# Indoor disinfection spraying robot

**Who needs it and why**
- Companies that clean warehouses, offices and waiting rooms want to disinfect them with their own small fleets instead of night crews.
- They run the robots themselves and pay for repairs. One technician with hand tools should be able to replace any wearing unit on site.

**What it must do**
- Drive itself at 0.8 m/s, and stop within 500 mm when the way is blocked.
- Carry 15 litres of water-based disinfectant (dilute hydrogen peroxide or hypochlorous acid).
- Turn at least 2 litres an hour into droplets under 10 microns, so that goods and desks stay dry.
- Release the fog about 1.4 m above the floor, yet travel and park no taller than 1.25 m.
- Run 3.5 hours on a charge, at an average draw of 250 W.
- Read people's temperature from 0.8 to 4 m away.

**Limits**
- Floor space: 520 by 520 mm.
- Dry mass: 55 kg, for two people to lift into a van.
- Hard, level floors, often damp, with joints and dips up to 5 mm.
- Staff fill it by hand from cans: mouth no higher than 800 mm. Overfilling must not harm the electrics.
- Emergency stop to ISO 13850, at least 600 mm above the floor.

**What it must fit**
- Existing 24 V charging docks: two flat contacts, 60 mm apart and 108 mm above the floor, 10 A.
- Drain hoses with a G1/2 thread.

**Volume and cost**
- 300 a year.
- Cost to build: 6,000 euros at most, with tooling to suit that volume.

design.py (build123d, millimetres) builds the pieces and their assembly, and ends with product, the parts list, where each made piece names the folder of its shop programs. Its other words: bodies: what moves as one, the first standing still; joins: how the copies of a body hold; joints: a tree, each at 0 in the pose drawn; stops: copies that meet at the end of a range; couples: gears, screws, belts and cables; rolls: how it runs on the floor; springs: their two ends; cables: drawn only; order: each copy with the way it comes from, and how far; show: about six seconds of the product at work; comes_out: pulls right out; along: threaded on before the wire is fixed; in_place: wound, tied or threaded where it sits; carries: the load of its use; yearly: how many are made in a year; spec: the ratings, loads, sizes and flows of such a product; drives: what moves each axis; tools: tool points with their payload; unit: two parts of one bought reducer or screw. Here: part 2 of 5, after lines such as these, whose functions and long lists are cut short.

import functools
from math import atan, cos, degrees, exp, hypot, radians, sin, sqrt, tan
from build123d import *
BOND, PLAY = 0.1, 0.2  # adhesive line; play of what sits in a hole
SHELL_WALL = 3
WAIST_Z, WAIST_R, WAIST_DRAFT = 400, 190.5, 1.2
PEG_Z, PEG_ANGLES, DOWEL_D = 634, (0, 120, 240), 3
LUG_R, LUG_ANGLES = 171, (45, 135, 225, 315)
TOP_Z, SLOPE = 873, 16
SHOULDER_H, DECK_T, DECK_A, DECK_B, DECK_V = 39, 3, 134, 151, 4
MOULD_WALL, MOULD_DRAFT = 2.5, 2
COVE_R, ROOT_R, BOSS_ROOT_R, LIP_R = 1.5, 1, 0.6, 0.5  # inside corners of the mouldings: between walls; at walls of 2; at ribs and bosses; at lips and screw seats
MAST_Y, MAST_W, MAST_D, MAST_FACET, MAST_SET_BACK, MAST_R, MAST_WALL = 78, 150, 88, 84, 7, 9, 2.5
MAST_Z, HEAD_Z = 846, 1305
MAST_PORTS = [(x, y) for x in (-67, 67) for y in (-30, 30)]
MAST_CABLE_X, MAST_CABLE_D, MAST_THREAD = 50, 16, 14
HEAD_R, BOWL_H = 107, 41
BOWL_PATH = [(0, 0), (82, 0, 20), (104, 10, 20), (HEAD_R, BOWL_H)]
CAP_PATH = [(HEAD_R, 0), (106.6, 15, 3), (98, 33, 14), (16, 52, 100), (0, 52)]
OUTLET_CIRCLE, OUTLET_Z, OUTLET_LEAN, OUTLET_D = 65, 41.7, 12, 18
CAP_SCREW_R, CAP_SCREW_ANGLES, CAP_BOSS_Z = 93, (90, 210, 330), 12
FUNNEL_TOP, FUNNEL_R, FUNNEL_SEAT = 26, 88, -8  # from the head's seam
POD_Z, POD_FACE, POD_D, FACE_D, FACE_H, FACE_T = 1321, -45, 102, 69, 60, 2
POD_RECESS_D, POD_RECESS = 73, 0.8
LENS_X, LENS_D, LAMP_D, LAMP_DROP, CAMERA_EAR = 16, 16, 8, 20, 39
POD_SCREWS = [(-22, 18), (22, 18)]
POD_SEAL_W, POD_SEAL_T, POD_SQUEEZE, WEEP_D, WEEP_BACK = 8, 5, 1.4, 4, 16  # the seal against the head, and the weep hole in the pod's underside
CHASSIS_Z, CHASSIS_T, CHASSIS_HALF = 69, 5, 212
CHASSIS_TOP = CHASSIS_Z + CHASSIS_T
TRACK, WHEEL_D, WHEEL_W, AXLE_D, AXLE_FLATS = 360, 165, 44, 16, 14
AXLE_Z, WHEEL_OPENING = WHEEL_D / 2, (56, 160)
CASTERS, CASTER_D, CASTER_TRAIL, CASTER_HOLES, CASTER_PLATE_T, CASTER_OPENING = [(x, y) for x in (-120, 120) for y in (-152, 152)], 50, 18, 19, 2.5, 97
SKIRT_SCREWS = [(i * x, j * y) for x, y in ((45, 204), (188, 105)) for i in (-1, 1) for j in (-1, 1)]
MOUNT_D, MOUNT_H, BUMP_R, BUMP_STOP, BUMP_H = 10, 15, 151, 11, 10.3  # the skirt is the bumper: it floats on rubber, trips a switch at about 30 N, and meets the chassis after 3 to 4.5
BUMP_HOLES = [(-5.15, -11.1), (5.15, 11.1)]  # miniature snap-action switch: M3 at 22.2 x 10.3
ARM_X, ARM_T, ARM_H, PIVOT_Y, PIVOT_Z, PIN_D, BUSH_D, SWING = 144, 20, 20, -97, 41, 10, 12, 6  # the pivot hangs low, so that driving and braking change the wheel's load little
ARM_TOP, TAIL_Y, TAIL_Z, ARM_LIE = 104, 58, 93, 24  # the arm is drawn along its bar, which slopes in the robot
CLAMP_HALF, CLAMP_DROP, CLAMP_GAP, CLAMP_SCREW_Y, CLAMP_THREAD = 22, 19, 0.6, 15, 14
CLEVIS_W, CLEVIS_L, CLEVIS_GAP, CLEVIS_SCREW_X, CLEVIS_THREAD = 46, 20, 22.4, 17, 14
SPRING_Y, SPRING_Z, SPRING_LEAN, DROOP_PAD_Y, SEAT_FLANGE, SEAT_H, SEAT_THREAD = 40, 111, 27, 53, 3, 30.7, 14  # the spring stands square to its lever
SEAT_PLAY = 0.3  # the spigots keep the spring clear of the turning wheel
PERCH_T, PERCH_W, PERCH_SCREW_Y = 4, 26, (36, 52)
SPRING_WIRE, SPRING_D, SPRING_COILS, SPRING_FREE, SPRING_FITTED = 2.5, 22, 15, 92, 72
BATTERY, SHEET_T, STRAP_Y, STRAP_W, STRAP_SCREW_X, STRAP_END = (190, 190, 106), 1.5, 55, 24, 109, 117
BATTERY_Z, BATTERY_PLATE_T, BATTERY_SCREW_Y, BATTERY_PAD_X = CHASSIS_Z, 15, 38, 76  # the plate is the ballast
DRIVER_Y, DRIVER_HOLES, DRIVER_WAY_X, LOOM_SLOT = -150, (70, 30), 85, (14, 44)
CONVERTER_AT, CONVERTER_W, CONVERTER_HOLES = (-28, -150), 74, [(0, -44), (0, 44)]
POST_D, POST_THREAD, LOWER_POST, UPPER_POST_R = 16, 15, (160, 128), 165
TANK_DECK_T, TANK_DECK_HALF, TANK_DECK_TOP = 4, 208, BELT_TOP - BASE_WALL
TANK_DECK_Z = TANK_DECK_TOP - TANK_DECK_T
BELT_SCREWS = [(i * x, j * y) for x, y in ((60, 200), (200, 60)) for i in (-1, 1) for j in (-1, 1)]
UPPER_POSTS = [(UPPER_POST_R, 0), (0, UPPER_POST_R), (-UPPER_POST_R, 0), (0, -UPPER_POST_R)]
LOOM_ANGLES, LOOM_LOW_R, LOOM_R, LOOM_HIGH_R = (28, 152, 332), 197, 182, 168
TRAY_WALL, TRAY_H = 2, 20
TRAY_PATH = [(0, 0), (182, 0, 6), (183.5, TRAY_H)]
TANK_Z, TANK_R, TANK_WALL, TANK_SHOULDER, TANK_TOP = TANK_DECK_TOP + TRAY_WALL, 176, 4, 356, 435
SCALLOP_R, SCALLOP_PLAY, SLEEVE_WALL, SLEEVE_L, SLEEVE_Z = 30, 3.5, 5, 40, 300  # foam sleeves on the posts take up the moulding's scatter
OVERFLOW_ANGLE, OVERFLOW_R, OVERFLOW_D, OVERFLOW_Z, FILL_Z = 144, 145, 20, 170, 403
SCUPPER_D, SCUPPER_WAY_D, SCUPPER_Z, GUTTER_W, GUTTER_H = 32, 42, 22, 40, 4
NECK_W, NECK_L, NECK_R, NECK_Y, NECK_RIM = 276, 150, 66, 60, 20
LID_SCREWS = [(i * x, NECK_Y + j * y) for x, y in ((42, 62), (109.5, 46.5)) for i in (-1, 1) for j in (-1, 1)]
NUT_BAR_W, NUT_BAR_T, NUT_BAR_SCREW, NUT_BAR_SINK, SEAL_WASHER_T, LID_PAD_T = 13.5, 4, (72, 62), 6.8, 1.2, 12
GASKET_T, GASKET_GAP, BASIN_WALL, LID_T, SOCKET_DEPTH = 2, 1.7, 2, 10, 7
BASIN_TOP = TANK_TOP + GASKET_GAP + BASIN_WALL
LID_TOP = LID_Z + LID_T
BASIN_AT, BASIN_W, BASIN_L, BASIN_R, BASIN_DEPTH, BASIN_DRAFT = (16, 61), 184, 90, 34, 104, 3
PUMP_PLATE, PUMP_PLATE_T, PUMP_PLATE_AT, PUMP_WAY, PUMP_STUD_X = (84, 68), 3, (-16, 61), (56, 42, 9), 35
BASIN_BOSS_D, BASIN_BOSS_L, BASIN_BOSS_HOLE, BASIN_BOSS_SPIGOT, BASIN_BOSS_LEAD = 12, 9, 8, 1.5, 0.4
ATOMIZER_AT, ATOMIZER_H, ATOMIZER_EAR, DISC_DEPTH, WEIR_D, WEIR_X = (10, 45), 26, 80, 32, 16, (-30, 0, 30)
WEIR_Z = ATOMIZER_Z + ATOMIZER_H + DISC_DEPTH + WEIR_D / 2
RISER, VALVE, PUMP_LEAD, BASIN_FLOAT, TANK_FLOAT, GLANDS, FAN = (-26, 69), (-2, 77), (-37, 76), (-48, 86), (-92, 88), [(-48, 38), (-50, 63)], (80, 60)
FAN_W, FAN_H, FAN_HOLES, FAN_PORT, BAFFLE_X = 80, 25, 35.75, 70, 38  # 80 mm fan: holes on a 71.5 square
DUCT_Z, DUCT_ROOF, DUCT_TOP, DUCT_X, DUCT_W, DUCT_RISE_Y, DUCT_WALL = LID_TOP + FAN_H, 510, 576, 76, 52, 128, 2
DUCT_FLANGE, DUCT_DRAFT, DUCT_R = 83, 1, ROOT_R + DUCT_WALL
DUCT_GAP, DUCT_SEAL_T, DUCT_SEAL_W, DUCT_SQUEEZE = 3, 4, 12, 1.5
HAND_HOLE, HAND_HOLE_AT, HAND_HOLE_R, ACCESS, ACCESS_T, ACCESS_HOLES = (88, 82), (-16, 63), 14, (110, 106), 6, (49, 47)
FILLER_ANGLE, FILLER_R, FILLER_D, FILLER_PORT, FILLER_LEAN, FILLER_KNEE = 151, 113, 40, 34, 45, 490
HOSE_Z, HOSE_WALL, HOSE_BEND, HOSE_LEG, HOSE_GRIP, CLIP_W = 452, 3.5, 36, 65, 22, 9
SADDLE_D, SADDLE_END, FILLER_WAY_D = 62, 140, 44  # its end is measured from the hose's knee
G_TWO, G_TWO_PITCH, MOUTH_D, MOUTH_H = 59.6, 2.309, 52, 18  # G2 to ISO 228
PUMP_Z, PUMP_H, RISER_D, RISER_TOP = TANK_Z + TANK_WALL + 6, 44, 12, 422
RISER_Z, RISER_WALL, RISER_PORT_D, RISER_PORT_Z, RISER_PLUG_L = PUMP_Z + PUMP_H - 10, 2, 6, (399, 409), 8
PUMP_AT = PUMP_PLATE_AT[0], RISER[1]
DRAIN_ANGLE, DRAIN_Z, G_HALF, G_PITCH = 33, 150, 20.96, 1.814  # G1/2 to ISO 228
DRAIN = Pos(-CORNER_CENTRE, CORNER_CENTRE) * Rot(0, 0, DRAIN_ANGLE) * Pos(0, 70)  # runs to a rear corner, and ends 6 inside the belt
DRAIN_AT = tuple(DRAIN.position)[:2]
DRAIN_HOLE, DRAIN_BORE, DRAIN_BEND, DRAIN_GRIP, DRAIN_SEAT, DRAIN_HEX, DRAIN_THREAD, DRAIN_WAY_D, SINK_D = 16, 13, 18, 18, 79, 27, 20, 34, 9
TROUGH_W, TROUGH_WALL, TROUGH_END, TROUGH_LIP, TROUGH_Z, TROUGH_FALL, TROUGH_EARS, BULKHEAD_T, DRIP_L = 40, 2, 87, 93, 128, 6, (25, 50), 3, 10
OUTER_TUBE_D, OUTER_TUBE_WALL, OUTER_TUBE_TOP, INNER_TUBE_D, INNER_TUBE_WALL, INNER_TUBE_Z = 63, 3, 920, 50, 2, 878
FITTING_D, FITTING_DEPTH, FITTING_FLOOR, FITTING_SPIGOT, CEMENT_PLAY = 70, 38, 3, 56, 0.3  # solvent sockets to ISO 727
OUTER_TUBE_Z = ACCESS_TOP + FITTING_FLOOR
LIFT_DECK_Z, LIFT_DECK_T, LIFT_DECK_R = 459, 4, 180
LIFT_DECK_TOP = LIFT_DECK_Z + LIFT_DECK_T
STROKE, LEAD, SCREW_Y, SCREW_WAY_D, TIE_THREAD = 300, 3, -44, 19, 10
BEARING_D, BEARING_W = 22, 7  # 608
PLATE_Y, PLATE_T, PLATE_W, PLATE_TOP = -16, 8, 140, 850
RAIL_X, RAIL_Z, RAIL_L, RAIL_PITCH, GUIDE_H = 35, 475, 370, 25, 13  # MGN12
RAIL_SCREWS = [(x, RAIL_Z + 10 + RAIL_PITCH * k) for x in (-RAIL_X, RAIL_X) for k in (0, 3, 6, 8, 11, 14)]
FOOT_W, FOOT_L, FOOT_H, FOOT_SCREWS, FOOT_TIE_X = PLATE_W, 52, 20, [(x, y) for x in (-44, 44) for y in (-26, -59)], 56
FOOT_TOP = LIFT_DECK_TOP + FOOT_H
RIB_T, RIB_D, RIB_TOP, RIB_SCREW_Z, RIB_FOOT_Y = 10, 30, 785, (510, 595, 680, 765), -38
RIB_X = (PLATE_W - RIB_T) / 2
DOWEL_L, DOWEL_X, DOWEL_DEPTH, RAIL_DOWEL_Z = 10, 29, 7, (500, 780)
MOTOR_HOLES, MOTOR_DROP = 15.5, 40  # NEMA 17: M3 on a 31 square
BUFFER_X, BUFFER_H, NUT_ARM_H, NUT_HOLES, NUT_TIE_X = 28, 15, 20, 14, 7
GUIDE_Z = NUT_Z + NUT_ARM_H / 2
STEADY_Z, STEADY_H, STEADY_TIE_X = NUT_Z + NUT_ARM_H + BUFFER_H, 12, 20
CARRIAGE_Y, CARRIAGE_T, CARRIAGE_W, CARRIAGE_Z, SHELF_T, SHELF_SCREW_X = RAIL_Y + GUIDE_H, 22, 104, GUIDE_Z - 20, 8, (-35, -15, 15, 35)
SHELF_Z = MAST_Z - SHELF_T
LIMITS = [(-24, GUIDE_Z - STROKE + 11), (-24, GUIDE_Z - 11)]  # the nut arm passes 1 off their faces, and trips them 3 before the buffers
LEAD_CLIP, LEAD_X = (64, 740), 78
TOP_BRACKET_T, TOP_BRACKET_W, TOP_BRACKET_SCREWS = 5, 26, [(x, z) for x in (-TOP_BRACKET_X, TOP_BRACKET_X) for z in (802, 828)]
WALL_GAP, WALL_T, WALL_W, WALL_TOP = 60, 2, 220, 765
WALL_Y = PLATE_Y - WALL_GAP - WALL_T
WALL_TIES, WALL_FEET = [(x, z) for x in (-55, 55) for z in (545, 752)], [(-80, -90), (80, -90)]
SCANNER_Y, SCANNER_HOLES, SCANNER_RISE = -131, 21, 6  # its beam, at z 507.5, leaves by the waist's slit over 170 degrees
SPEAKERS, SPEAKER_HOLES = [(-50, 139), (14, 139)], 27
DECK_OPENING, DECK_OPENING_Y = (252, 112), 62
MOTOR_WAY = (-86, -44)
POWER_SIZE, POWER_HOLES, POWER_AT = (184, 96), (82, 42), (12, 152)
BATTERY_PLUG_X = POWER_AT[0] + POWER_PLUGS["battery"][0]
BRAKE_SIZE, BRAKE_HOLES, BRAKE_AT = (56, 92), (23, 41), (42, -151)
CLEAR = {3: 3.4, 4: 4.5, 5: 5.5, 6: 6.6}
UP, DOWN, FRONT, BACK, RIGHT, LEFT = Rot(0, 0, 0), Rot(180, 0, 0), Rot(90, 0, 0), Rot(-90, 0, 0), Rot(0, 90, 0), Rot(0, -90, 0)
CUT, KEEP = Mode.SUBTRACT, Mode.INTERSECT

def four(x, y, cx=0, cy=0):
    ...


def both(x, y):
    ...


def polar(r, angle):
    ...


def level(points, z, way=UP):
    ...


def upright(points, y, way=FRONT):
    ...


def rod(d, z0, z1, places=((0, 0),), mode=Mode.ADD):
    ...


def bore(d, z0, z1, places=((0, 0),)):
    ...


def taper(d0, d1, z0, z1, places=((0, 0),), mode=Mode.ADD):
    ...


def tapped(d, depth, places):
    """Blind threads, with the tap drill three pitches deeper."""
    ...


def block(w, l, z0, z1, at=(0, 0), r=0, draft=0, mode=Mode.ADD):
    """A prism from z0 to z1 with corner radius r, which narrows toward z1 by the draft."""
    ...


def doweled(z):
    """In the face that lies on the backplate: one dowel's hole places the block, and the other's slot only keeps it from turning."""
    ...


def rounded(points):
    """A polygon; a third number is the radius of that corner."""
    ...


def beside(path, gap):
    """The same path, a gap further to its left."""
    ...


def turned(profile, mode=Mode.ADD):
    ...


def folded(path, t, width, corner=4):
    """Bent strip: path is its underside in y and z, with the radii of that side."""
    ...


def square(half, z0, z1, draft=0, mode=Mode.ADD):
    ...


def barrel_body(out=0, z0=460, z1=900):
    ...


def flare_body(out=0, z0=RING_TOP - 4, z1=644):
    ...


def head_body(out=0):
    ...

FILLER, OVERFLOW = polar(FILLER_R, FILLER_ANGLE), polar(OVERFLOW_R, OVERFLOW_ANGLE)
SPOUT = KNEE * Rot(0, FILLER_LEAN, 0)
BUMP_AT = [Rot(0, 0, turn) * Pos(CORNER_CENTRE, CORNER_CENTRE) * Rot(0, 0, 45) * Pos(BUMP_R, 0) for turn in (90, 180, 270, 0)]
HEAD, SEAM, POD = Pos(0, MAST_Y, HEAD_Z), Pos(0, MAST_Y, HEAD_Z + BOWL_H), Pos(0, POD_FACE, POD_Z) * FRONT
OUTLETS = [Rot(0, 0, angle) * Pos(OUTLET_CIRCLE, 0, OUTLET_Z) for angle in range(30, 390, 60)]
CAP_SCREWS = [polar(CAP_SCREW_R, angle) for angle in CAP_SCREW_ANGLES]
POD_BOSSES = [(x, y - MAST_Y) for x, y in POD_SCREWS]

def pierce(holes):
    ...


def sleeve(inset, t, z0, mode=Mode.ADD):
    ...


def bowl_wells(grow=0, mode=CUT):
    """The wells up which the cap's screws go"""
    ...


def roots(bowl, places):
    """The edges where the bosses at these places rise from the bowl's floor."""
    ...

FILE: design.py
def make_head_bowl():
    with BuildPart() as bowl:
        tongue = [(HEAD_R - 1.6, BOWL_H, LIP_R), (HEAD_R - 1.7, BOWL_H + 2), (HEAD_R - MOULD_WALL, BOWL_H + 2)]
        turned(BOWL_PATH + tongue + beside(BOWL_PATH, MOULD_WALL)[-2::-1])
        bowl_wells(2, Mode.ADD)
        turned(BOWL_PATH + [(HEAD_R, 70), (0, 70)], KEEP)
        taper(6.2, 5.8, 1, 8, POD_BOSSES)
        fillet(roots(bowl, CAP_SCREWS + POD_BOSSES), BOSS_ROOT_R)
        bowl_wells()
        bore(3.8, BOWL_H, BOWL_H + CAP_BOSS_Z, CAP_SCREWS)
        block(66, 60, BOWL_H + 3, 0, (0, -119), 4, 4, CUT)  # the camera's way in
        bore(INNER_TUBE_D + 6, 0, MOULD_WALL)
        bore(MAST_CABLE_D, 0, MOULD_WALL, [(MAST_CABLE_X, 0)])
        bore(CLEAR[5], 0, MOULD_WALL, MAST_PORTS)
        bore(2.3, 0, 8, POD_BOSSES)
    return bowl.part


def cap_body(inset=0):
    with BuildPart() as body:
        turned([(0, 0), (HEAD_R - inset, 0)] + beside(CAP_PATH, inset)[1:])
        taper(43 - 2 * inset, 36 - 1.2 * inset, -4 - inset / 2, 5.5 - inset, [p * Rot(0, OUTLET_LEAN, 0) for p in OUTLETS])
        fillet(body.edges(Select.NEW), COVE_R)
        if inset:
            fillet([face.edge() for face in body.faces().filter_by(GeomType.PLANE).filter_by(Axis.Z, reverse=True)], ROOT_R)
    return body.part


def outlet_bores(mode=CUT):
    taper(OUTLET_D - 2, OUTLET_D + 5, -1, 10, OUTLETS, mode)


def make_outlet_cap():
    with BuildPart() as room:
        add(cap_body(MOULD_WALL))
        turned([(0, 0), (HEAD_R - 1, 0), (HEAD_R - 1.1, 2.3, LIP_R), (0, 2.3)])
        turned([(FUNNEL_R - 2.6, FUNNEL_TOP), (FUNNEL_R - 1, FUNNEL_TOP), (FUNNEL_R - 0.8, 45), (FUNNEL_R - 2.8, 45)], CUT)  # rib that the funnel seals on
        fillet(room.edges(Select.NEW), BOSS_ROOT_R)
        taper(7.4, 8, CAP_BOSS_Z, 45, CAP_SCREWS, CUT)
        fillet(room.edges(Select.NEW), BOSS_ROOT_R)
    with BuildPart() as cap:
        add(cap_body())
        add(room.part, mode=CUT)
        outlet_bores()
        taper(2.9, 2.55, CAP_BOSS_Z, CAP_BOSS_Z + 19, CAP_SCREWS, CUT)
    return cap.part


FUNNEL_OUTSIDE = [(INNER_TUBE_D / 2 + r, FUNNEL_SEAT + z, *radius) for r, z, *radius in ((0.05, 0, ROOT_R), (0.2, -14), (2, -14), (2.3, 1, COVE_R))]
FUNNEL_OUTSIDE += [(FUNNEL_R - 5, FUNNEL_TOP - 2, COVE_R), (FUNNEL_R - 0.1, FUNNEL_TOP - 2), (FUNNEL_R, FUNNEL_TOP)]


def make_funnel():
    """Spreads the mist under the outlets and leads condensate back into the tube"""
    throat = INNER_TUBE_D / 2 - INNER_TUBE_WALL
    with BuildPart() as funnel:
        turned(FUNNEL_OUTSIDE + [(FUNNEL_R - 5.5, FUNNEL_TOP), (throat + 0.1, FUNNEL_SEAT + 2), (throat, FUNNEL_SEAT)])
    return funnel.part


def face_outline(play=0):
    with BuildSketch() as outline:
        Circle(FACE_D / 2 + play)
        Rectangle(2 * FACE_D, FACE_H + 2 * play, mode=KEEP)
    return outline.sketch


POD_DEPTH = MAST_Y - MAST_D / 2 - POD_FACE - 1
POD_INSIDE = [(POD_D / 2 - 9, -POD_DEPTH), (POD_D / 2 - 2, -30, 118), (POD_D / 2 - 2, -4.5, 2), (0, -4.5)]


def make_camera_pod():
    """Its face is z = 0; it wraps the head's rim and runs back under the bowl to the mast."""
    depth, r, here = POD_DEPTH, POD_D / 2, POD.inverse()
    outside = [(0, -depth), (r - 7, -depth), (r, -30, 120), (r, -2, 4), (r - 12, 0), (0, 0)]
    screws, ears = [here * p for p in level(POD_SCREWS, HEAD_Z)], [(-CAMERA_EAR, 0), (CAMERA_EAR, 0)]
    with BuildPart() as pod:
        turned(outside)
        turned([(0, -depth), *POD_INSIDE], CUT)
        add(here * HEAD * head_body(0.3), mode=CUT)
        rod(9.5, -36, 0, screws)
        turned(outside, KEEP)
        bore(POD_RECESS_D, -POD_RECESS, 0)
        extrude(face_outline(PLAY), -FACE_T - 1, mode=CUT)
        block(50, 22, -5, 0, r=6, mode=CUT)
        bore(LAMP_D + PLAY, -5, 0, [(0, -LAMP_DROP)])
        rod(7, -11, -4, ears)
        bore(2.3, -11, -2.5, ears)
        bore(3.2, -3, 0, screws)
        bore(6.5, -40, -2.5, screws)
        pierce([(WEEP_D, upright([(0, -WEEP_BACK)], -r))])
    return pod.part


def make_pod_seal():
    """Stuck inside the upper half of the pod's edge; the head squeezes it, and run-off from the outlets stays off the camera"""
    wall, head = [*POD_INSIDE[:2], POD_INSIDE[2][:2]], POD.inverse() * HEAD
    with BuildPart() as seal:
        turned(wall + beside(wall, POD_SEAL_W)[::-1])
        block(POD_D, POD_D, -POD_DEPTH, 0, (0, POD_D / 2), mode=KEEP)
        add(head * head_body(POD_SEAL_T - POD_SQUEEZE), mode=KEEP)
        add(head * head_body(-POD_SQUEEZE), mode=CUT)
    return seal.part


def make_pod_face():
    with BuildPart() as face:
        extrude(face_outline(), FACE_T)
        bore(LENS_D + 0.6, 0, FACE_T, [(-LENS_X, 0), (LENS_X, 0)])
        bore(LAMP_D + PLAY, 0, FACE_T, [(0, -LAMP_DROP)])
        bore(3, 0, FACE_T, [(0, LAMP_DROP + 3)])
    return face.part


# ---------------------------------------------------------------- chassis and suspension
CASTER_SCREWS = [p for x, y in CASTERS for p in four(CASTER_HOLES, CASTER_HOLES, x, y)]
CLEVIS_SCREWS = [(side * ARM_X + x, PIVOT_Y) for side in (-1, 1) for x in (-CLEVIS_SCREW_X, CLEVIS_SCREW_X)]
STRAP_SCREWS, DRIVER_SCREWS, POWER_SCREWS = four(STRAP_SCREW_X, STRAP_Y), four(*DRIVER_HOLES, 0, DRIVER_Y), four(*POWER_HOLES, *POWER_AT)
STRAP_LEG, STRAP_RISE = BATTERY[0] / 2 + 1.5, BATTERY[2] - CHASSIS_T + 2
BATTERY_SCREWS, DRIVER_WAYS = four(STRAP_SCREW_X, BATTERY_SCREW_Y), both(DRIVER_WAY_X, DRIVER_Y)
BRAKE_SCREWS, CONVERTER_SCREWS = four(*BRAKE_HOLES, *BRAKE_AT), [(CONVERTER_AT[0] + x, CONVERTER_AT[1] + y) for x, y in CONVERTER_HOLES]
BUMP_SCREWS = [tuple((place * Pos(*hole)).position)[:2] for place in BUMP_AT for hole in BUMP_HOLES]
PERCH_SCREWS = [(side * ARM_X, y) for side in (-1, 1) for y in PERCH_SCREW_Y]
TROUGH_SCREWS = [tuple((DRAIN * Pos(*ear)).position)[:2] for ear in both(*TROUGH_EARS)]
SPRING_FOOT = Pos(0, SPRING_Y, SPRING_Z) * Rot(SPRING_LEAN, 0, 0)
SPRING_HEAD = SPRING_FOOT * Pos(0, 0, SPRING_FITTED + 2 * SEAT_FLANGE)
STRAP_PATH = [(-STRAP_END, 0), (-STRAP_LEG, 0, 2 * SHEET_T), (-STRAP_LEG, STRAP_RISE, SHEET_T), (STRAP_LEG, STRAP_RISE, SHEET_T), (STRAP_LEG, 0, 2 * SHEET_T), (STRAP_END, 0)]


def make_chassis():
    wheel, arm, axle, reach = TRACK / 2 - WHEEL_W / 2 - 3, ARM_X - ARM_T / 2 - 3, ARM_X - 24, WHEEL_D / 2 + 6
    bay = [(240, -reach), (arm, -reach, 3), (arm, -32, 4), (axle, -32, 4), (axle, 32, 4), (wheel, 32, 4), (wheel, reach + 2, 3), (240, reach + 2)]
    with BuildPart() as chassis:
        square(CHASSIS_HALF, 0, CHASSIS_T)
        for turn in (0, 180):
            extrude(Rot(0, turn, 0) * rounded(bay), CHASSIS_T, both=True, mode=CUT)
        with BuildSketch(), Locations(*BUMP_AT):  # tongues that carry the bumper's switches, and stop the skirt
            RectangleRounded(2 * BUMP_STOP, 36, 6)
        extrude(amount=CHASSIS_T)
        block(2 * STRAP_LEG, 2 * STRAP_LEG, 0, CHASSIS_T, r=4, mode=CUT)  # the battery goes in from above, and comes out below for service
        block(22, 16, 0, CHASSIS_T, (BATTERY_PLUG_X, BATTERY[1] / 2), 2, mode=CUT)
        bore(SCUPPER_D + 1, 0, CHASSIS_T, [OVERFLOW])
        for at in DRIVER_WAYS:
            block(*LOOM_SLOT, 0, CHASSIS_T, at, 6, mode=CUT)
        bore(5, 0, CHASSIS_T, CASTER_SCREWS + STRAP_SCREWS + BATTERY_SCREWS)
        bore(4, 0, CHASSIS_T, SKIRT_SCREWS + DRIVER_SCREWS + CONVERTER_SCREWS)
        bore(3, 0, CHASSIS_T, BUMP_SCREWS)
        bore(CLEAR[6], 0, CHASSIS_T, CLEVIS_SCREWS + four(*LOWER_POST))
        bore(4.2, 0, CHASSIS_T, POWER_SCREWS + BRAKE_SCREWS)
    return chassis.part


def clevis_outline():
    w, g, top = CLEVIS_W / 2, CLEVIS_GAP / 2, CHASSIS_Z - PIVOT_Z + PIN_D
    return rounded([(-w, 0), (w, 0), (w, top, 2), (g, top, 1), (g, 10, 5.5), (-g, 10, 5.5), (-g, top, 1), (-w, top, 2)])


def make_clevis():
    """It hangs under the chassis."""
    with BuildPart() as clevis:
        extrude(Plane.XZ * clevis_outline(), CLEVIS_L / 2, both=True)
        bore(PIN_D, -CLEVIS_W, CLEVIS_W, [Pos(0, 0, CHASSIS_Z - PIVOT_Z) * RIGHT])
        tapped(6, CLEVIS_THREAD, level([(-CLEVIS_SCREW_X, 0), (CLEVIS_SCREW_X, 0)], 0, DOWN))
    return clevis.part


def clamp_face(side, y=0, z=0):
    """Half of the clamp that squeezes the axle on its flats."""
    gap, flat, half = side * CLAMP_GAP / 2, side * AXLE_FLATS / 2, AXLE_D / 2 + 0.05
    corners = [(CLAMP_HALF, gap, 1), (half, gap, 0.8), (half, flat, 4.5)]
    return [(y - a, z + b, r) for a, b, r in corners] + [(y + a, z + b, r) for a, b, r in corners[::-1]]


def arm_outline():
    """From the pivot it rises through the chassis and over the axle; its tail slopes with the spring's seat."""
    h, rise, knee = ARM_H / 2, tan(radians(SPRING_LEAN)), -CLAMP_HALF - 4
    side = [(PIVOT_Y - h, PIVOT_Z - h, 9), (PIVOT_Y + h + 3, PIVOT_Z - h, 10), (knee, AXLE_Z + CLAMP_GAP / 2, 4.5), *clamp_face(1, 0, AXLE_Z)[1:], (CLAMP_HALF, TAIL_Z, 6), (TAIL_Y, TAIL_Z, 2),
            (TAIL_Y, SPRING_Z + (TAIL_Y - SPRING_Y) * rise, 2), (SPRING_Y - (SPRING_Z - ARM_TOP) / rise, ARM_TOP, 4.5), (knee, ARM_TOP, 10), (PIVOT_Y + h - 2, PIVOT_Z + h, 10), (PIVOT_Y - h, PIVOT_Z + h, 9)]
    return Rot(0, 0, -ARM_LIE) * rounded([(y - PIVOT_Y, z - PIVOT_Z, r) for y, z, r in side])


def axle_cap_outline():
    return rounded([(-CLAMP_HALF, -CLAMP_DROP, 1), (CLAMP_HALF, -CLAMP_DROP, 1), *clamp_face(-1)[::-1]])


CLAMP_SCREWS = [(0, -CLAMP_SCREW_Y), (0, CLAMP_SCREW_Y)]
ARM = Pos(0, PIVOT_Y, PIVOT_Z) * Rot(ARM_LIE, 0, 0)
CLAMP_THREADS = [ARM.inverse() * p for p in level(CLAMP_SCREWS, AXLE_Z + CLAMP_GAP / 2, DOWN)]
SEAT_STUD = ARM.inverse() * SPRING_FOOT


def make_axle_cap():
    """With it off, the wheel comes out downward."""
    with BuildPart() as cap:
        extrude(Plane.YZ * axle_cap_outline(), ARM_T / 2, both=True)
        bore(CLEAR[6], -CLAMP_DROP, 0, CLAMP_SCREWS)
    return cap.part


def make_wheel_arm():
    with BuildPart() as arm:
        extrude(Plane.YZ * arm_outline(), ARM_T / 2, both=True)
        bore(BUSH_D, -ARM_T, ARM_T, [RIGHT])
        tapped(6, CLAMP_THREAD, CLAMP_THREADS)
        tapped(4, TIE_THREAD, [SEAT_STUD])
    return arm.part


PIN_GROOVE, PIN_HEAD, PIN_L = (8, CLEVIS_W + 0.2, 1.05), (14, 3), CLEVIS_W + 4.5  # groove for DIN 6799: diameter, distance from the head, width
PIN_SIDE = [(PIN_D / 2 - 0.7, PIN_L), (PIN_D / 2 - 0.02, PIN_L - 1), (PIN_D / 2 - 0.02, 0), (PIN_HEAD[0] / 2, 0), (PIN_HEAD[0] / 2, -PIN_HEAD[1])]
SEAT_SPIGOT_R = SPRING_D / 2 - SPRING_WIRE - SEAT_PLAY
SEAT_SIDE = [(6, SEAT_H), (SEAT_SPIGOT_R, SEAT_FLANGE + 5), (SEAT_SPIGOT_R, SEAT_FLANGE), (SPRING_D / 2, SEAT_FLANGE), (SPRING_D / 2, 0)]


def make_pivot_pin():
    d, z, width = PIN_GROOVE
    with BuildPart() as pin:
        turned([(0, PIN_L), *PIN_SIDE, (0, -PIN_HEAD[1])])
        turned([(d / 2, z), (PIN_D, z), (PIN_D, z + width), (d / 2, z + width)], CUT)
    return pin.part


def make_spring_seat():
    """Two face each other inside a spring; their tips are the bump stop."""
    with BuildPart() as seat:
        turned([(0, SEAT_H), *SEAT_SIDE, (0, 0)])
        tapped(4, SEAT_THREAD, [DOWN])
    return seat.part


PERCH_Z = TANK_DECK_Z - PERCH_T
PERCH_TIP, PERCH_KNEE = (tuple((SPRING_HEAD * Pos(0, y)).position)[1:] for y in (-14, (PERCH_Z - SPRING_HEAD.position.Z) / sin(radians(SPRING_LEAN))))
PERCH_PATH = [PERCH_TIP, (*PERCH_KNEE, PERCH_T), (PERCH_SCREW_Y[1] + 8, PERCH_Z)]


def make_spring_perch():
    """Screwed under the tank deck, it carries the spring's upper seat."""
    with BuildPart() as perch:
        add(folded(PERCH_PATH, PERCH_T, PERCH_W))
        bore(CLEAR[4], 0, PERCH_T, [SPRING_HEAD])
        bore(4, PERCH_Z, TANK_DECK_Z, [(0, y) for y in PERCH_SCREW_Y])
    return perch.part


def tube(d, wall, length):
    with BuildPart() as piece:
        rod(d, 0, length)
        bore(d - 2 * wall, 0, length)
    return piece.part


def make_wheel_spring():
    return tube(SPRING_D, SPRING_WIRE, SPRING_FITTED)


def make_battery_plate():
    with BuildPart() as plate:
        block(*BATTERY[:2], 0, BATTERY_PLATE_T, r=6)
        block(2 * STRAP_END + 2, 2 * STRAP_Y + 20, 0, BATTERY_PLATE_T, r=6)
        bore(CLEAR[5], 0, BATTERY_PLATE_T, BATTERY_SCREWS)
        bore(CLEAR[6], 0, BATTERY_PLATE_T, STRAP_SCREWS)
    return plate.part


def make_battery_strap():
    with BuildPart() as strap:
        add(folded(STRAP_PATH, SHEET_T, STRAP_W))
        bore(CLEAR[5] + 0.5, 0, SHEET_T, [(0, -STRAP_SCREW_X), (0, STRAP_SCREW_X)])
    return strap.part


def pad(w, l, t):
    with BuildPart() as piece:
        block(w, l, 0, t, r=2)
    return piece.part


def make_battery_pad():
    return pad(30, 22, 3)


def post(length):
    with BuildPart() as piece:
        rod(POST_D, 0, length)
        chamfer(piece.edges().filter_by(GeomType.CIRCLE), 0.5)
        tapped(6, POST_THREAD, [Pos(0, 0, length), DOWN])
    return piece.part


def make_lower_post():
    return post(TANK_DECK_Z - CHASSIS_TOP)


def make_upper_post():
    return post(LIFT_DECK_Z - TANK_DECK_TOP)


def loom_places(r, z=0):
    return [Rot(0, 0, angle) * Pos(r, 0, z) for angle in LOOM_ANGLES]


LOOM_NOTCH = 2 * (LIFT_DECK_R - LOOM_HIGH_R + 7), LOOM_SLOT[1]


def loom_slots(r, size, t):
    with BuildSketch() as slots:
        with Locations(*loom_places(r)):
            RectangleRounded(*size, 6)
    extrude(slots.sketch, t, mode=CUT)


def make_tank_deck():
    with BuildPart() as deck:
        square(TANK_DECK_HALF, 0, TANK_DECK_T)
        loom_slots(LOOM_LOW_R, LOOM_SLOT, TANK_DECK_T)
        bore(SCUPPER_D + 0.6, 0, TANK_DECK_T, [OVERFLOW, DRAIN_AT])
        bore(CLEAR[6], 0, TANK_DECK_T, four(*LOWER_POST) + UPPER_POSTS)
        bore(CLEAR[4], 0, TANK_DECK_T, PERCH_SCREWS + TROUGH_SCREWS)
        taper(CLEAR[4], SINK_D, TANK_DECK_T - (SINK_D - CLEAR[4]) / 2, TANK_DECK_T, PERCH_SCREWS, CUT)
        bore(4, 0, TANK_DECK_T, BELT_SCREWS)
    return deck.part


# ---------------------------------------------------------------- tank and mist unit
def make_drip_tray():
    with BuildPart() as tray:
        turned(TRAY_PATH + beside(TRAY_PATH, TRAY_WALL)[::-1])
        bore(POST_D + 2 * PLAY, 0, TRAY_WALL, UPPER_POSTS)
        bore(SCUPPER_D + CEMENT_PLAY, 0, TRAY_WALL, [OVERFLOW, DRAIN_AT])
    return tray.part


def make_scupper():
    """Leads the tank's overflow, and what the tray catches, past the electrics to the floor."""
    return tube(SCUPPER_D, 2, TANK_Z - SCUPPER_Z)


def make_drip_sleeve():
    """Cemented into the tray, well clear of the drain's spigot; what runs down it drips into the trough."""
    return tube(SCUPPER_D, 2, DRIP_L)


BULKHEAD = Pos(0, DRAIN_SEAT, DRAIN_Z) * BACK

def make_drain_trough():
    """Hangs under the tank deck round every joint of the drain, and spills a leak beyond the chassis' edge, over a caster's opening.
    Its end wall holds the valve by the hexagon, and takes the pull and torque of a hose."""
    r = TROUGH_W / 2
    with BuildPart() as trough:
        for inset, end, mode in ((0, TROUGH_LIP, Mode.ADD), (TROUGH_WALL, DRAIN_SEAT - BULKHEAD_T, CUT)):
            with BuildPart(mode=mode):
                floor = [(-r, TROUGH_Z + TROUGH_FALL + inset), (TROUGH_LIP, TROUGH_Z + inset)]
                extrude(Pos(0, 0, TROUGH_Z) * rounded([(inset - r, inset - r, 19 - inset), (r - inset, inset - r, 19 - inset), (r - inset, end), (inset - r, end)]), TANK_DECK_Z - TROUGH_Z)
                extrude(Plane.YZ * rounded(floor + [(TROUGH_LIP, TANK_DECK_Z), (-r, TANK_DECK_Z)]), r, both=True, mode=KEEP)
        block(TROUGH_W, 2 * (TROUGH_LIP - TROUGH_END), TROUGH_Z + 5, TANK_DECK_Z, (0, TROUGH_LIP), mode=CUT)
        block(12, 2 * (TROUGH_LIP - DRAIN_SEAT + BULKHEAD_T), TROUGH_Z + TROUGH_WALL, TROUGH_Z + 6, (0, TROUGH_LIP), mode=CUT)  # spout
        with BuildSketch(Plane(BULKHEAD)):
            RegularPolygon(DRAIN_HEX / 2 + PLAY, 6, major_radius=False)
        extrude(amount=TROUGH_END - DRAIN_SEAT, mode=CUT)
        bore(DRAIN_THREAD + 0.5, -BULKHEAD_T, 0, [BULKHEAD])
        bore(12, 0, r, [Pos(0, DRAIN_BORE, TANK_Z - DRIP_L - CLIP_W) * LEFT])  # for the upper clip's driver, on the side away from the power board
        rod(12, TANK_DECK_Z - 10, TANK_DECK_Z, both(*TROUGH_EARS))
        bore(5, TANK_DECK_Z - 10, TANK_DECK_Z, both(*TROUGH_EARS))
    return trough.part


def make_overflow_pipe():
    """Its top is the level of 15 litres, 47 under the fan's port."""
    return tube(OVERFLOW_D, 2, FILL_Z - OVERFLOW_Z)


def gutter(grow):
    with BuildPart() as body:
        block(2 * (GUTTER_W + grow), GUTTER_W + 2 * grow, -10, GUTTER_H + grow, (OVERFLOW_R + GUTTER_W / 2, 0), 16 + grow)
        fillet(body.faces().sort_by(Axis.Z)[-1].edges(), 6 + grow)
    return body.part


@functools.cache
def tank_body(inset=0):
    """Four scallops take the posts and break the swirl; a gutter under the floor lets the tray run into the scupper."""
    shoulder, top = TANK_SHOULDER - TANK_Z - inset, TANK_TOP - TANK_Z - inset
    with BuildPart() as body:
        with BuildSketch(Plane.XY.offset(inset)) as plan:
            Circle(TANK_R - inset)
            with PolarLocations(UPPER_POST_R - POST_D / 2 - SCALLOP_PLAY + SCALLOP_R, 4):
                Circle(SCALLOP_R + inset, mode=CUT)
            fillet(plan.vertices(), 16 - inset)
        extrude(amount=shoulder - inset)
        fillet(body.edges().filter_by(Plane.XY), 6 - inset)
        block(NECK_W - 2 * inset, NECK_L - 2 * inset, shoulder, top, (0, NECK_Y), NECK_R - inset)
        fillet(body.faces().sort_by(Axis.Z)[-1].edges(), 6 - inset)
        fillet(body.faces().filter_by(Plane.XY).sort_by(Axis.Z)[1].inner_wires()[0].edges(), 3 + inset)
        add(Rot(0, 0, OVERFLOW_ANGLE) * gutter(inset), mode=CUT)
    return body.part


NUT_BAR_SCREWS = four(*NUT_BAR_SCREW, 0, NECK_Y)
NUT_BAR_THREADS = [(x, y - NECK_Y) for x, y in LID_SCREWS if x > 0 and y > NECK_Y]


def make_nut_bar():
    """Four back the tank's rim from inside, and take the lid's screws."""
    with BuildPart() as bar:
        for inset, mode in ((NECK_RIM - NUT_BAR_W, Mode.ADD), (NECK_RIM, CUT)):
            block(NECK_W - 2 * inset, NECK_L - 2 * inset, 0, NUT_BAR_T, r=NECK_R - inset, mode=mode)
        block(NECK_W, NECK_L, 0, NUT_BAR_T, (NECK_W / 2 + 1, NECK_L / 2 + 1), mode=KEEP)
        bore(4, 0, NUT_BAR_T, NUT_BAR_THREADS)
        bore(3, 0, NUT_BAR_T, [NUT_BAR_SCREW])
    return bar.part


def make_tank():
    top = TANK_TOP - TANK_Z
    with BuildPart() as tank:
        add(tank_body())
        add(tank_body(TANK_WALL), mode=CUT)
        block(NECK_W - 2 * NECK_RIM, NECK_L - 2 * NECK_RIM, top - 6, top, (0, NECK_Y), NECK_R - NECK_RIM, mode=CUT)
        bore(CLEAR[4], top - 6, top, LID_SCREWS)
        bore(CLEAR[3], top - 6, top, NUT_BAR_SCREWS)
        taper(CLEAR[3], NUT_BAR_SINK, top - (NUT_BAR_SINK - CLEAR[3]) / 2, top, NUT_BAR_SCREWS, CUT)
        bore(DRAIN_HOLE, 0, 6, [DRAIN_AT])
        bore(OVERFLOW_D, 0, GUTTER_H + 6, [OVERFLOW])
    return tank.part


def make_tank_gasket():
    with BuildPart() as gasket:
        block(NECK_W - 8, NECK_L - 8, 0, GASKET_T, (0, NECK_Y), NECK_R - 4)
        block(NECK_W - 2 * NECK_RIM, NECK_L - 2 * NECK_RIM, 0, GASKET_T, (0, NECK_Y), NECK_R - NECK_RIM, mode=CUT)
        bore(CLEAR[4], 0, GASKET_T, LID_SCREWS)
    return gasket.part


def basin_body(out=0, plate=(NECK_W + 20, NECK_L + 20)):
    """The basin's inside, hanging from a plate at z = 0."""
    with BuildPart() as body:
        block(BASIN_W + 2 * out, BASIN_L + 2 * out, 0, -BASIN_DEPTH - out, BASIN_AT, BASIN_R + out, BASIN_DRAFT)
        fillet(body.faces().sort_by(Axis.Z)[0].edges(), 6 + out)
        block(*plate, -out, 15, (0, NECK_Y))
        fillet(body.faces().filter_by(Plane.XY).sort_by(Axis.Z)[1].inner_wires()[0].edges(), 4 - out)
    return body.part


BASIN_FLANGE_HOLES = [(CLEAR[4], LID_SCREWS), (FILLER_PORT, [FILLER]), (22, [TANK_FLOAT])]
ATOMIZER_STUD = ATOMIZER_AT[0] + ATOMIZER_EAR, ATOMIZER_AT[1]  # its nut is reached through the fan's port
PUMP_STUDS = [(PUMP_AT[0] + x, PUMP_AT[1] - 2) for x in (-PUMP_STUD_X, PUMP_STUD_X)]  # the atomizer's far end lies against the heads of these screws
BASIN_FLOOR_HOLES = [(CLEAR[4], [ATOMIZER_STUD]), (BASIN_BOSS_HOLE, PUMP_STUDS)]
PUMP_PLATE_HOLES = [(RISER_D + PLAY, [RISER, VALVE]), (CLEAR[4], PUMP_STUDS), (3, [PUMP_LEAD])]
WEIR_AT = upright([(BASIN_AT[0] + x, WEIR_Z - BASIN_TOP) for x in WEIR_X], BASIN_AT[1] - BASIN_L / 2)


def make_basin():
    with BuildPart() as basin:
        add(basin_body(BASIN_WALL))
        add(basin_body(), mode=CUT)
        block(NECK_W, NECK_L, -2 * BASIN_DEPTH, 0, (0, NECK_Y), NECK_R, mode=KEEP)
        for d, points in BASIN_FLANGE_HOLES:
            bore(d, -BASIN_WALL, 0, points)
        for d, points in BASIN_FLOOR_HOLES:
            bore(d, -BASIN_DEPTH - BASIN_WALL, 1 - BASIN_DEPTH, points)
        block(*PUMP_WAY[:2], -BASIN_DEPTH - BASIN_WALL, 1 - BASIN_DEPTH, PUMP_AT, PUMP_WAY[2], mode=CUT)
        pierce([(WEIR_D, WEIR_AT)])
    return basin.part


BASIN_BOSS_SIDE = [((BASIN_BOSS_HOLE - BOND) / 2 - r, z) for r, z in ((BASIN_BOSS_LEAD, BASIN_BOSS_SPIGOT), (0, BASIN_BOSS_SPIGOT - BASIN_BOSS_LEAD), (0, 0))]
BASIN_BOSS_SIDE += [(BASIN_BOSS_D / 2, 0), (BASIN_BOSS_D / 2, -BASIN_BOSS_L)]


def make_basin_boss():
    """Cemented into the basin's floor from below; it takes a screw of the pump plate from above, through the hand hole"""
    with BuildPart() as boss:
        turned([(0, BASIN_BOSS_SPIGOT), *BASIN_BOSS_SIDE, (0, -BASIN_BOSS_L)])
        bore(4, -BASIN_BOSS_L, BASIN_BOSS_SPIGOT)
    return boss.part


def make_pump_plate():
    """Closes the basin's floor under the hand hole. Held by the riser, it lifts out with pump and return valve; what seeps past it falls back into the tank."""
    with BuildPart() as plate:
        block(*PUMP_PLATE, 0, PUMP_PLATE_T, PUMP_PLATE_AT, 18)
        for d, points in PUMP_PLATE_HOLES:
            bore(d, 0, PUMP_PLATE_T, points)
    return plate.part


LID_PORTS = [(FAN_PORT, FAN), (FILLER_PORT, FILLER)]
ACCESS_SCREWS = four(*ACCESS_HOLES, *HAND_HOLE_AT)


def make_tank_lid():
    with BuildPart() as lid:
        block(NECK_W, NECK_L, 0, LID_T, (0, NECK_Y), NECK_R)
        block(*HAND_HOLE, 0, LID_T, HAND_HOLE_AT, HAND_HOLE_R, mode=CUT)
        for d, at in LID_PORTS:
            bore(d, 0, LID_T, [at])
        bore(FILLER_D + CEMENT_PLAY, LID_T - SOCKET_DEPTH, LID_T, [FILLER])
        bore(CLEAR[4], 0, LID_T, LID_SCREWS)
        bore(4, 0, LID_T, four(FAN_HOLES, FAN_HOLES, *FAN) + ACCESS_SCREWS)
        bore(8, 0, LID_T, [TANK_FLOAT])
    return lid.part


def make_access_cover():
    """Closes the hand hole over the atomizer and the pump plate. Unscrewed, it slides up with the outer tube into the raised mast."""
    with BuildPart() as cover:
        block(*ACCESS, 0, ACCESS_T, HAND_HOLE_AT, 6)
        bore(FITTING_SPIGOT + BOND, 0, ACCESS_T, [(0, MAST_Y)])
        bore(CLEAR[4], 0, ACCESS_T, ACCESS_SCREWS)
        bore(8, 0, ACCESS_T, [BASIN_FLOAT])
        bore(12, 0, ACCESS_T, GLANDS)
    return cover.part


def make_access_gasket():
    with BuildPart() as gasket:
        block(*ACCESS, 0, GASKET_T, HAND_HOLE_AT, 6)
        block(*HAND_HOLE, 0, GASKET_T, HAND_HOLE_AT, HAND_HOLE_R, mode=CUT)
        bore(CLEAR[4], 0, GASKET_T, ACCESS_SCREWS)
    return gasket.part


DUCT = Pos(*FAN, DUCT_Z)
DUCT_STEP, DUCT_LOW, DUCT_HIGH, DUCT_LEAN = DUCT_RISE_Y - FAN[1], DUCT_ROOF - DUCT_Z, DUCT_TOP - DUCT_Z, tan(radians(DUCT_DRAFT))
DUCT_OFFSET, DUCT_END = DUCT_X - FAN[0], WAIST_R - FAN[1]


def duct_drum(inset):
    with BuildPart() as drum:
        taper(FAN_W - 2 * inset, FAN_W - 2 * inset - 1, 0, DUCT_LOW - inset)
        if inset:
            fillet(drum.edges().sort_by(Axis.Z)[-1], ROOT_R)
    return drum.part


def duct_body():
    """A drum on the fan, and a trunk that runs under the mast's lowest place and rises behind it."""
    with BuildPart() as body:
        block(DUCT_W, DUCT_END, 0, DUCT_HIGH, (DUCT_OFFSET, DUCT_END / 2), draft=DUCT_DRAFT)
        step = [(0, DUCT_LOW), (DUCT_STEP + DUCT_LOW * DUCT_LEAN, DUCT_LOW, ROOT_R), (DUCT_STEP + DUCT_HIGH * DUCT_LEAN, DUCT_HIGH, DUCT_R + 1), (DUCT_END, DUCT_HIGH), (0, 2 * DUCT_HIGH)]
        extrude(Plane.YZ * rounded(step), FAN_W, both=True, mode=CUT)
        add(duct_drum(0))
        fillet(body.edges(Select.NEW).filter_by_position(Axis.Z, 1, DUCT_LOW - 1), DUCT_R)
        fillet(body.edges().filter_by_position(Axis.Z, DUCT_LOW - 1, DUCT_HIGH + 1).filter_by_position(Axis.Y, -FAN_W, DUCT_END - 5).filter_by(Axis.X, reverse=True), DUCT_R)
        block(DUCT_FLANGE, DUCT_FLANGE, 0, DUCT_WALL, r=5.5)
        fillet(body.edges(Select.NEW).group_by(Axis.Z)[-1], ROOT_R)
        add(DUCT.inverse() * barrel_body(-SHELL_WALL - DUCT_GAP), mode=KEEP)
    return body.part


def duct_tunnel(past=0):
    """The trunk's inside, which widens toward the mouth."""
    wall, lean = DUCT_WALL - 0.6, DUCT_HIGH * DUCT_LEAN
    half, rise, roof = DUCT_W / 2 - wall, DUCT_STEP + DUCT_WALL + lean, DUCT_LOW - DUCT_WALL
    with BuildPart() as tunnel:
        mouth = Plane.XZ.offset(-DUCT_END) * Pos(DUCT_OFFSET, 0) * rounded([(-half, wall), (half, wall), (half - lean, DUCT_HIGH - wall), (lean - half, DUCT_HIGH - wall)])
        extrude(mouth, DUCT_END - DUCT_WALL, taper=DUCT_DRAFT)
        extrude(Plane.YZ * rounded([(0, roof - rise * DUCT_LEAN), (rise, roof, DUCT_R), (rise, DUCT_HIGH), (0, DUCT_HIGH)]), FAN_W, both=True, mode=CUT)
        inner = tunnel.edges().filter_by_position(Axis.Y, DUCT_WALL + 1, DUCT_END - 1)
        fillet(inner.filter_by(Axis.X, reverse=True) + inner.filter_by(Axis.X).group_by(Axis.Z)[-1], ROOT_R)
        if past:
            extrude(mouth, -past)
    return tunnel.part


def make_air_duct():
    """The fan draws from the rear grille, and the basin vents to it, shut off from the lift and the boards."""
    with BuildPart() as duct:
        add(duct_body())
        add([duct_drum(DUCT_WALL), duct_tunnel()], mode=CUT)
        bore(CLEAR[4], 0, DUCT_WALL, four(FAN_HOLES, FAN_HOLES))
    return duct.part


def make_duct_seal():
    """Stuck round the duct's mouth; the lower shell squeezes its free edge by a third."""
    with BuildPart() as seal:
        for grow, mode in ((DUCT_SEAL_T, Mode.ADD), (0, CUT)):
            block(DUCT_W + 2 * grow, WAIST_R, DUCT_Z - grow, DUCT_TOP + grow, (DUCT_X, WAIST_R), draft=DUCT_DRAFT, mode=mode)
            fillet(seal.edges(Select.LAST).filter_by(Axis.Y).group_by(Axis.Z)[-1], DUCT_R + grow)
        sleeve(-DUCT_SQUEEZE, DUCT_SEAL_W, 460, KEEP)
    return seal.part


NECK_CONE = [(FILLER_D / 2, -13), (MOUTH_D / 2 + 2, -3), (MOUTH_D / 2 + 2, 0)]


def make_filler_saddle():
    """Bonded on the lower shell; it holds the filler's mouth clear of the body, so that spills stay outside."""
    with BuildPart() as saddle:
        turned([(FILLER_D / 2 + BOND, -80), (SADDLE_D / 2, -80), (SADDLE_D / 2, 0), *[(r + BOND, z) for r, z in NECK_CONE[::-1]]])
        add((SPOUT * Pos(0, 0, SADDLE_END)).inverse() * flare_body(BOND), mode=CUT)
    return saddle.part


def make_baffle():
    return pad(78, 28, 4)


def make_lid_pad():
    return pad(56, 12, LID_PAD_T)


RISER_PORTS = [Pos(RISER_D / 2, 0, z - RISER_Z) * RIGHT for z in RISER_PORT_Z]


def make_riser():
    """Its top is plugged: it lets out sideways, just above the weir's sill, and throws no jet at the mist tube"""
    with BuildPart() as pipe:
        add(tube(RISER_D, RISER_WALL, RISER_TOP - RISER_Z))
        bore(RISER_PORT_D, -RISER_D - 1, 1, RISER_PORTS)
    return pipe.part


def make_filler_pipe():
    return tube(FILLER_D, 2, HOSE_Z + HOSE_GRIP - LID_TOP + SOCKET_DEPTH)


def make_outer_tube():
    return tube(OUTER_TUBE_D, OUTER_TUBE_WALL, OUTER_TUBE_TOP - OUTER_TUBE_Z)


INNER_TUBE_CHAMFER = 1  # clears the radius in the funnel's socket
INNER_TUBE_L, INNER_TUBE_LEAD = HEAD_Z + BOWL_H + FUNNEL_SEAT - INNER_TUBE_Z, (1, 4)  # the lead-in for the seal's lip: depth, length


def make_inner_tube():
    r, (depth, length) = INNER_TUBE_D / 2, INNER_TUBE_LEAD
    with BuildPart() as pipe:
        turned([(r - INNER_TUBE_WALL, 0), (r - depth, 0), (r, length), (r, INNER_TUBE_L - INNER_TUBE_CHAMFER), (r - INNER_TUBE_CHAMFER, INNER_TUBE_L), (r - INNER_TUBE_WALL, INNER_TUBE_L)])
    return pipe.part


GUIDE_BORE, GUIDE_GROOVE, GUIDE_MOUTH = INNER_TUBE_D + 0.6, (58, 3, 5.5), (62, 11, 21)  # for a lip seal 50 x 58 x 5: diameter, height, width; the cone: diameter, from, to
SOCKET_SIDE = [((OUTER_TUBE_D + CEMENT_PLAY) / 2 + r, z) for r, z in ((1, FITTING_DEPTH), (0, FITTING_DEPTH - 1), (0, 0))]


def make_tube_guide():
    (d, z, width), (mouth, throat, top) = GUIDE_GROOVE, GUIDE_MOUTH
    with BuildPart() as guide:
        turned([*[(r, -depth) for r, depth in SOCKET_SIDE], (GUIDE_BORE / 2, 0), (GUIDE_BORE / 2, throat), (mouth / 2, top), (FITTING_D / 2, top), (FITTING_D / 2, -FITTING_DEPTH)])
        bore(d, z, z + width)
    return guide.part


SPIGOT_SIDE = [(r, z - FITTING_FLOOR) for r, z in ((FITTING_SPIGOT / 2 - 0.5, -ACCESS_T), (FITTING_SPIGOT / 2, 0.5 - ACCESS_T), (FITTING_SPIGOT / 2, 0), (FITTING_D / 2, 0))]


def make_tube_socket():
    with BuildPart() as fitting:
        turned([*SOCKET_SIDE, (GUIDE_BORE / 2, 0), (GUIDE_BORE / 2, SPIGOT_SIDE[0][1]), *SPIGOT_SIDE, (FITTING_D / 2, FITTING_DEPTH)])
    return fitting.part


# ---------------------------------------------------------------- lift
SCREW_AT = (0, SCREW_Y)
MOTOR_SCREWS, SCANNER_SCREWS = four(MOTOR_HOLES, MOTOR_HOLES, *SCREW_AT), four(SCANNER_HOLES, SCANNER_HOLES, 0, SCANNER_Y)
SPEAKER_SCREWS = [(x + dx, y) for x, y in SPEAKERS for dx in (-SPEAKER_HOLES, SPEAKER_HOLES)]
FOOT_TIES = [(x, LIFT_DECK_TOP + FOOT_H / 2) for x in (-FOOT_TIE_X, -8, 8, FOOT_TIE_X)]
STEADY_TIES = [(x, STEADY_Z + STEADY_H / 2) for x in (-STEADY_TIE_X, STEADY_TIE_X)]
NUT_TIES, NUT_SCREWS = [(-NUT_TIE_X, GUIDE_Z), (NUT_TIE_X, GUIDE_Z)], [(-NUT_HOLES, SCREW_Y), (NUT_HOLES, SCREW_Y)]
GUIDE_SCREWS = four(10, 10, -RAIL_X, GUIDE_Z) + four(10, 10, RAIL_X, GUIDE_Z)  # MGN12H: M3 on a 20 square
SHELF_SCREWS, MAST_SCREWS = [(x, CARRIAGE_Y + CARRIAGE_T / 2) for x in SHELF_SCREW_X], [(x, MAST_Y + y) for x, y in MAST_PORTS]
CARRIAGE_H = SHELF_Z - CARRIAGE_Z
CARRIAGE_HOLES = [(CLEAR[d], [(x, z - CARRIAGE_Z) for x, z in points]) for d, points in ((3, GUIDE_SCREWS), (5, NUT_TIES))]
CARRIAGE_THREADS = upright([(x, CARRIAGE_T / 2) for x in SHELF_SCREW_X], CARRIAGE_H, BACK)
RIB_TIES, RIB_FEET = [(x, z) for x in (-RIB_X, RIB_X) for z in RIB_SCREW_Z], both(RIB_X, RIB_FOOT_Y)
RIB_THREADS = upright([(0, z - FOOT_TOP) for z in RIB_SCREW_Z], RIB_D / 2, BACK) + level([(0, RIB_FOOT_Y - PLATE_Y + RIB_D / 2)], 0, DOWN)
BLOCK_DOWELS = both(DOWEL_X, LIFT_DECK_TOP + FOOT_H / 2) + both(DOWEL_X, STEADY_Z + STEADY_H / 2)  # put both bearings of the screw in line
RAIL_DOWELS = [p for z in RAIL_DOWEL_Z for p in both(RAIL_X + 6 + DOWEL_D / 2, z)]  # each rail is pushed against two
WALL_PATH = [(WALL_FEET[0][1] - 8, 0), (WALL_Y + WALL_T, 0, 2 * WALL_T), (WALL_Y + WALL_T, WALL_TOP - LIFT_DECK_TOP)]


def under_deck(y):
    return y, TOP_Z + y * tan(radians(SLOPE)) - (DECK_T + TOP_BRACKET_T) / cos(radians(SLOPE))


TOP_BRACKET_PATH = [under_deck(-110), (*under_deck(PLATE_Y - TOP_BRACKET_T), 6), (PLATE_Y - TOP_BRACKET_T, 790)]


def make_lift_deck():
    with BuildPart() as deck:
        rod(2 * LIFT_DECK_R, 0, LIFT_DECK_T)
        loom_slots(LIFT_DECK_R, LOOM_NOTCH, LIFT_DECK_T)
        bore(CLEAR[4], 0, LIFT_DECK_T, [p * Pos(0, y) for p in loom_places(LOOM_HIGH_R - 14) for y in (-7, 7)])  # for the loom's ties
        block(*DECK_OPENING, 0, LIFT_DECK_T, (0, DECK_OPENING_Y), 20, mode=CUT)
        bore(11, 0, LIFT_DECK_T, RIB_FEET)
        block(48, 48, 0, LIFT_DECK_T, SCREW_AT, 4, mode=CUT)
        bore(MAST_CABLE_D, 0, LIFT_DECK_T, [MOTOR_WAY])
        bore(CLEAR[6], 0, LIFT_DECK_T, UPPER_POSTS)
        bore(CLEAR[3], 0, LIFT_DECK_T, SCANNER_SCREWS)
        bore(4, 0, LIFT_DECK_T, FOOT_SCREWS + WALL_FEET + [polar(LUG_R, angle) for angle in LUG_ANGLES])
        bore(3, 0, LIFT_DECK_T, SPEAKER_SCREWS)
    return deck.part


def make_backplate():
    with BuildPart() as plate:
        block(PLATE_W, PLATE_TOP - LIFT_DECK_TOP, 0, PLATE_T, (0, (PLATE_TOP + LIFT_DECK_TOP) / 2), 4)
        block(30, STROKE + NUT_ARM_H + 12, 0, PLATE_T, (0, GUIDE_Z - STROKE / 2), 4, mode=CUT)
        bore(3, 0, PLATE_T, RAIL_SCREWS + LIMITS)
        bore(4, 0, PLATE_T, WALL_TIES + TOP_BRACKET_SCREWS + [LEAD_CLIP])
        bore(CLEAR[5], 0, PLATE_T, FOOT_TIES + STEADY_TIES + RIB_TIES)
        bore(DOWEL_D, 0, PLATE_T, BLOCK_DOWELS + RAIL_DOWELS)
    return plate.part


def make_lift_rib():
    """Two stand on the foot and make a channel of the backplate."""
    with BuildPart() as rib:
        block(RIB_T, RIB_D, 0, RIB_TOP - FOOT_TOP)
        tapped(5, MAST_THREAD, RIB_THREADS)
    return rib.part


def make_lift_foot():
    """Ties the backplate to the deck, and carries the screw's two 608 bearings and the motor."""
    with BuildPart() as foot:
        block(FOOT_W, FOOT_L, 0, FOOT_H, (0, PLATE_Y - FOOT_L / 2), 3)
        bore(BEARING_D, FOOT_H - 2 * BEARING_W, FOOT_H, [SCREW_AT])
        taper(BEARING_D, BEARING_D + 1, FOOT_H - 0.5, FOOT_H, [SCREW_AT], CUT)
        bore(SCREW_WAY_D, 0, FOOT_H, [SCREW_AT])
        bore(CLEAR[3], 0, FOOT_H, MOTOR_SCREWS)
        bore(CLEAR[4], 0, FOOT_H, FOOT_SCREWS)
        bore(CLEAR[5], 0, FOOT_H, RIB_FEET)
        doweled(FOOT_H / 2)
        tapped(4, TIE_THREAD, [Pos(BUFFER_X, SCREW_Y, FOOT_H)])
        tapped(5, TIE_THREAD, upright([(x, FOOT_H / 2) for x, _ in FOOT_TIES], PLATE_Y, BACK))
    return foot.part


def make_bearing_cover():
    with BuildPart() as cover:
        block(42, 42, 0, 2, r=4)
        bore(18, 0, 2)
        bore(CLEAR[3], 0, 2, four(MOTOR_HOLES, MOTOR_HOLES))
    return cover.part


def make_screw_steady():
    """Holds the top bearing, in which the screw's end floats."""
    with BuildPart() as steady:
        block(72, 49, 0, STEADY_H, (0, PLATE_Y - 49 / 2), 3)
        bore(BEARING_D, STEADY_H - BEARING_W, STEADY_H, [SCREW_AT])
        taper(BEARING_D, BEARING_D + 1, STEADY_H - 0.5, STEADY_H, [SCREW_AT], CUT)
        bore(SCREW_WAY_D, 0, STEADY_H, [SCREW_AT])
        bore(4, 0, STEADY_H, [(BUFFER_X, SCREW_Y)])
        bore(3, 0, STEADY_H, MOTOR_SCREWS)
        doweled(STEADY_H / 2)
        tapped(5, TIE_THREAD, upright([(x, STEADY_H / 2) for x, _ in STEADY_TIES], PLATE_Y, BACK))
    return steady.part


def make_nut_arm():
    side = [(BUFFER_X + 7, SCREW_Y - 18, 4), (BUFFER_X + 7, PLATE_Y - 9, 4), (13, PLATE_Y - 9, 5.5), (13, CARRIAGE_Y)]
    with BuildPart() as arm:
        extrude(rounded(side + [(-p[0], *p[1:]) for p in side[::-1]]), NUT_ARM_H)
        bore(SCREW_WAY_D, 0, NUT_ARM_H, [SCREW_AT])
        bore(CLEAR[4], 0, NUT_ARM_H, NUT_SCREWS)
        tapped(5, MAST_THREAD, upright([(x, NUT_ARM_H / 2) for x, _ in NUT_TIES], CARRIAGE_Y, BACK))
    return arm.part


def make_carriage():
    """Milled square, so that the mast stands parallel to the rails."""
    with BuildPart() as carriage:
        block(CARRIAGE_W, CARRIAGE_H, 0, CARRIAGE_T, (0, CARRIAGE_H / 2), 3)
        for d, points in CARRIAGE_HOLES:
            bore(d, 0, CARRIAGE_T, points)
        tapped(5, MAST_THREAD, CARRIAGE_THREADS)
    return carriage.part


def make_mast_shelf():
    rear = MAST_Y + MAST_D / 2 + 1
    with BuildPart() as shelf:
        block(MAST_W + 2, rear - CARRIAGE_Y, 0, SHELF_T, (0, (rear + CARRIAGE_Y) / 2), 6)
        bore(FITTING_D + 3, 0, SHELF_T, [(0, MAST_Y)])
        bore(MAST_CABLE_D, 0, SHELF_T, [(MAST_CABLE_X, MAST_Y)])
        bore(CLEAR[5], 0, SHELF_T, MAST_SCREWS + SHELF_SCREWS)
    return shelf.part
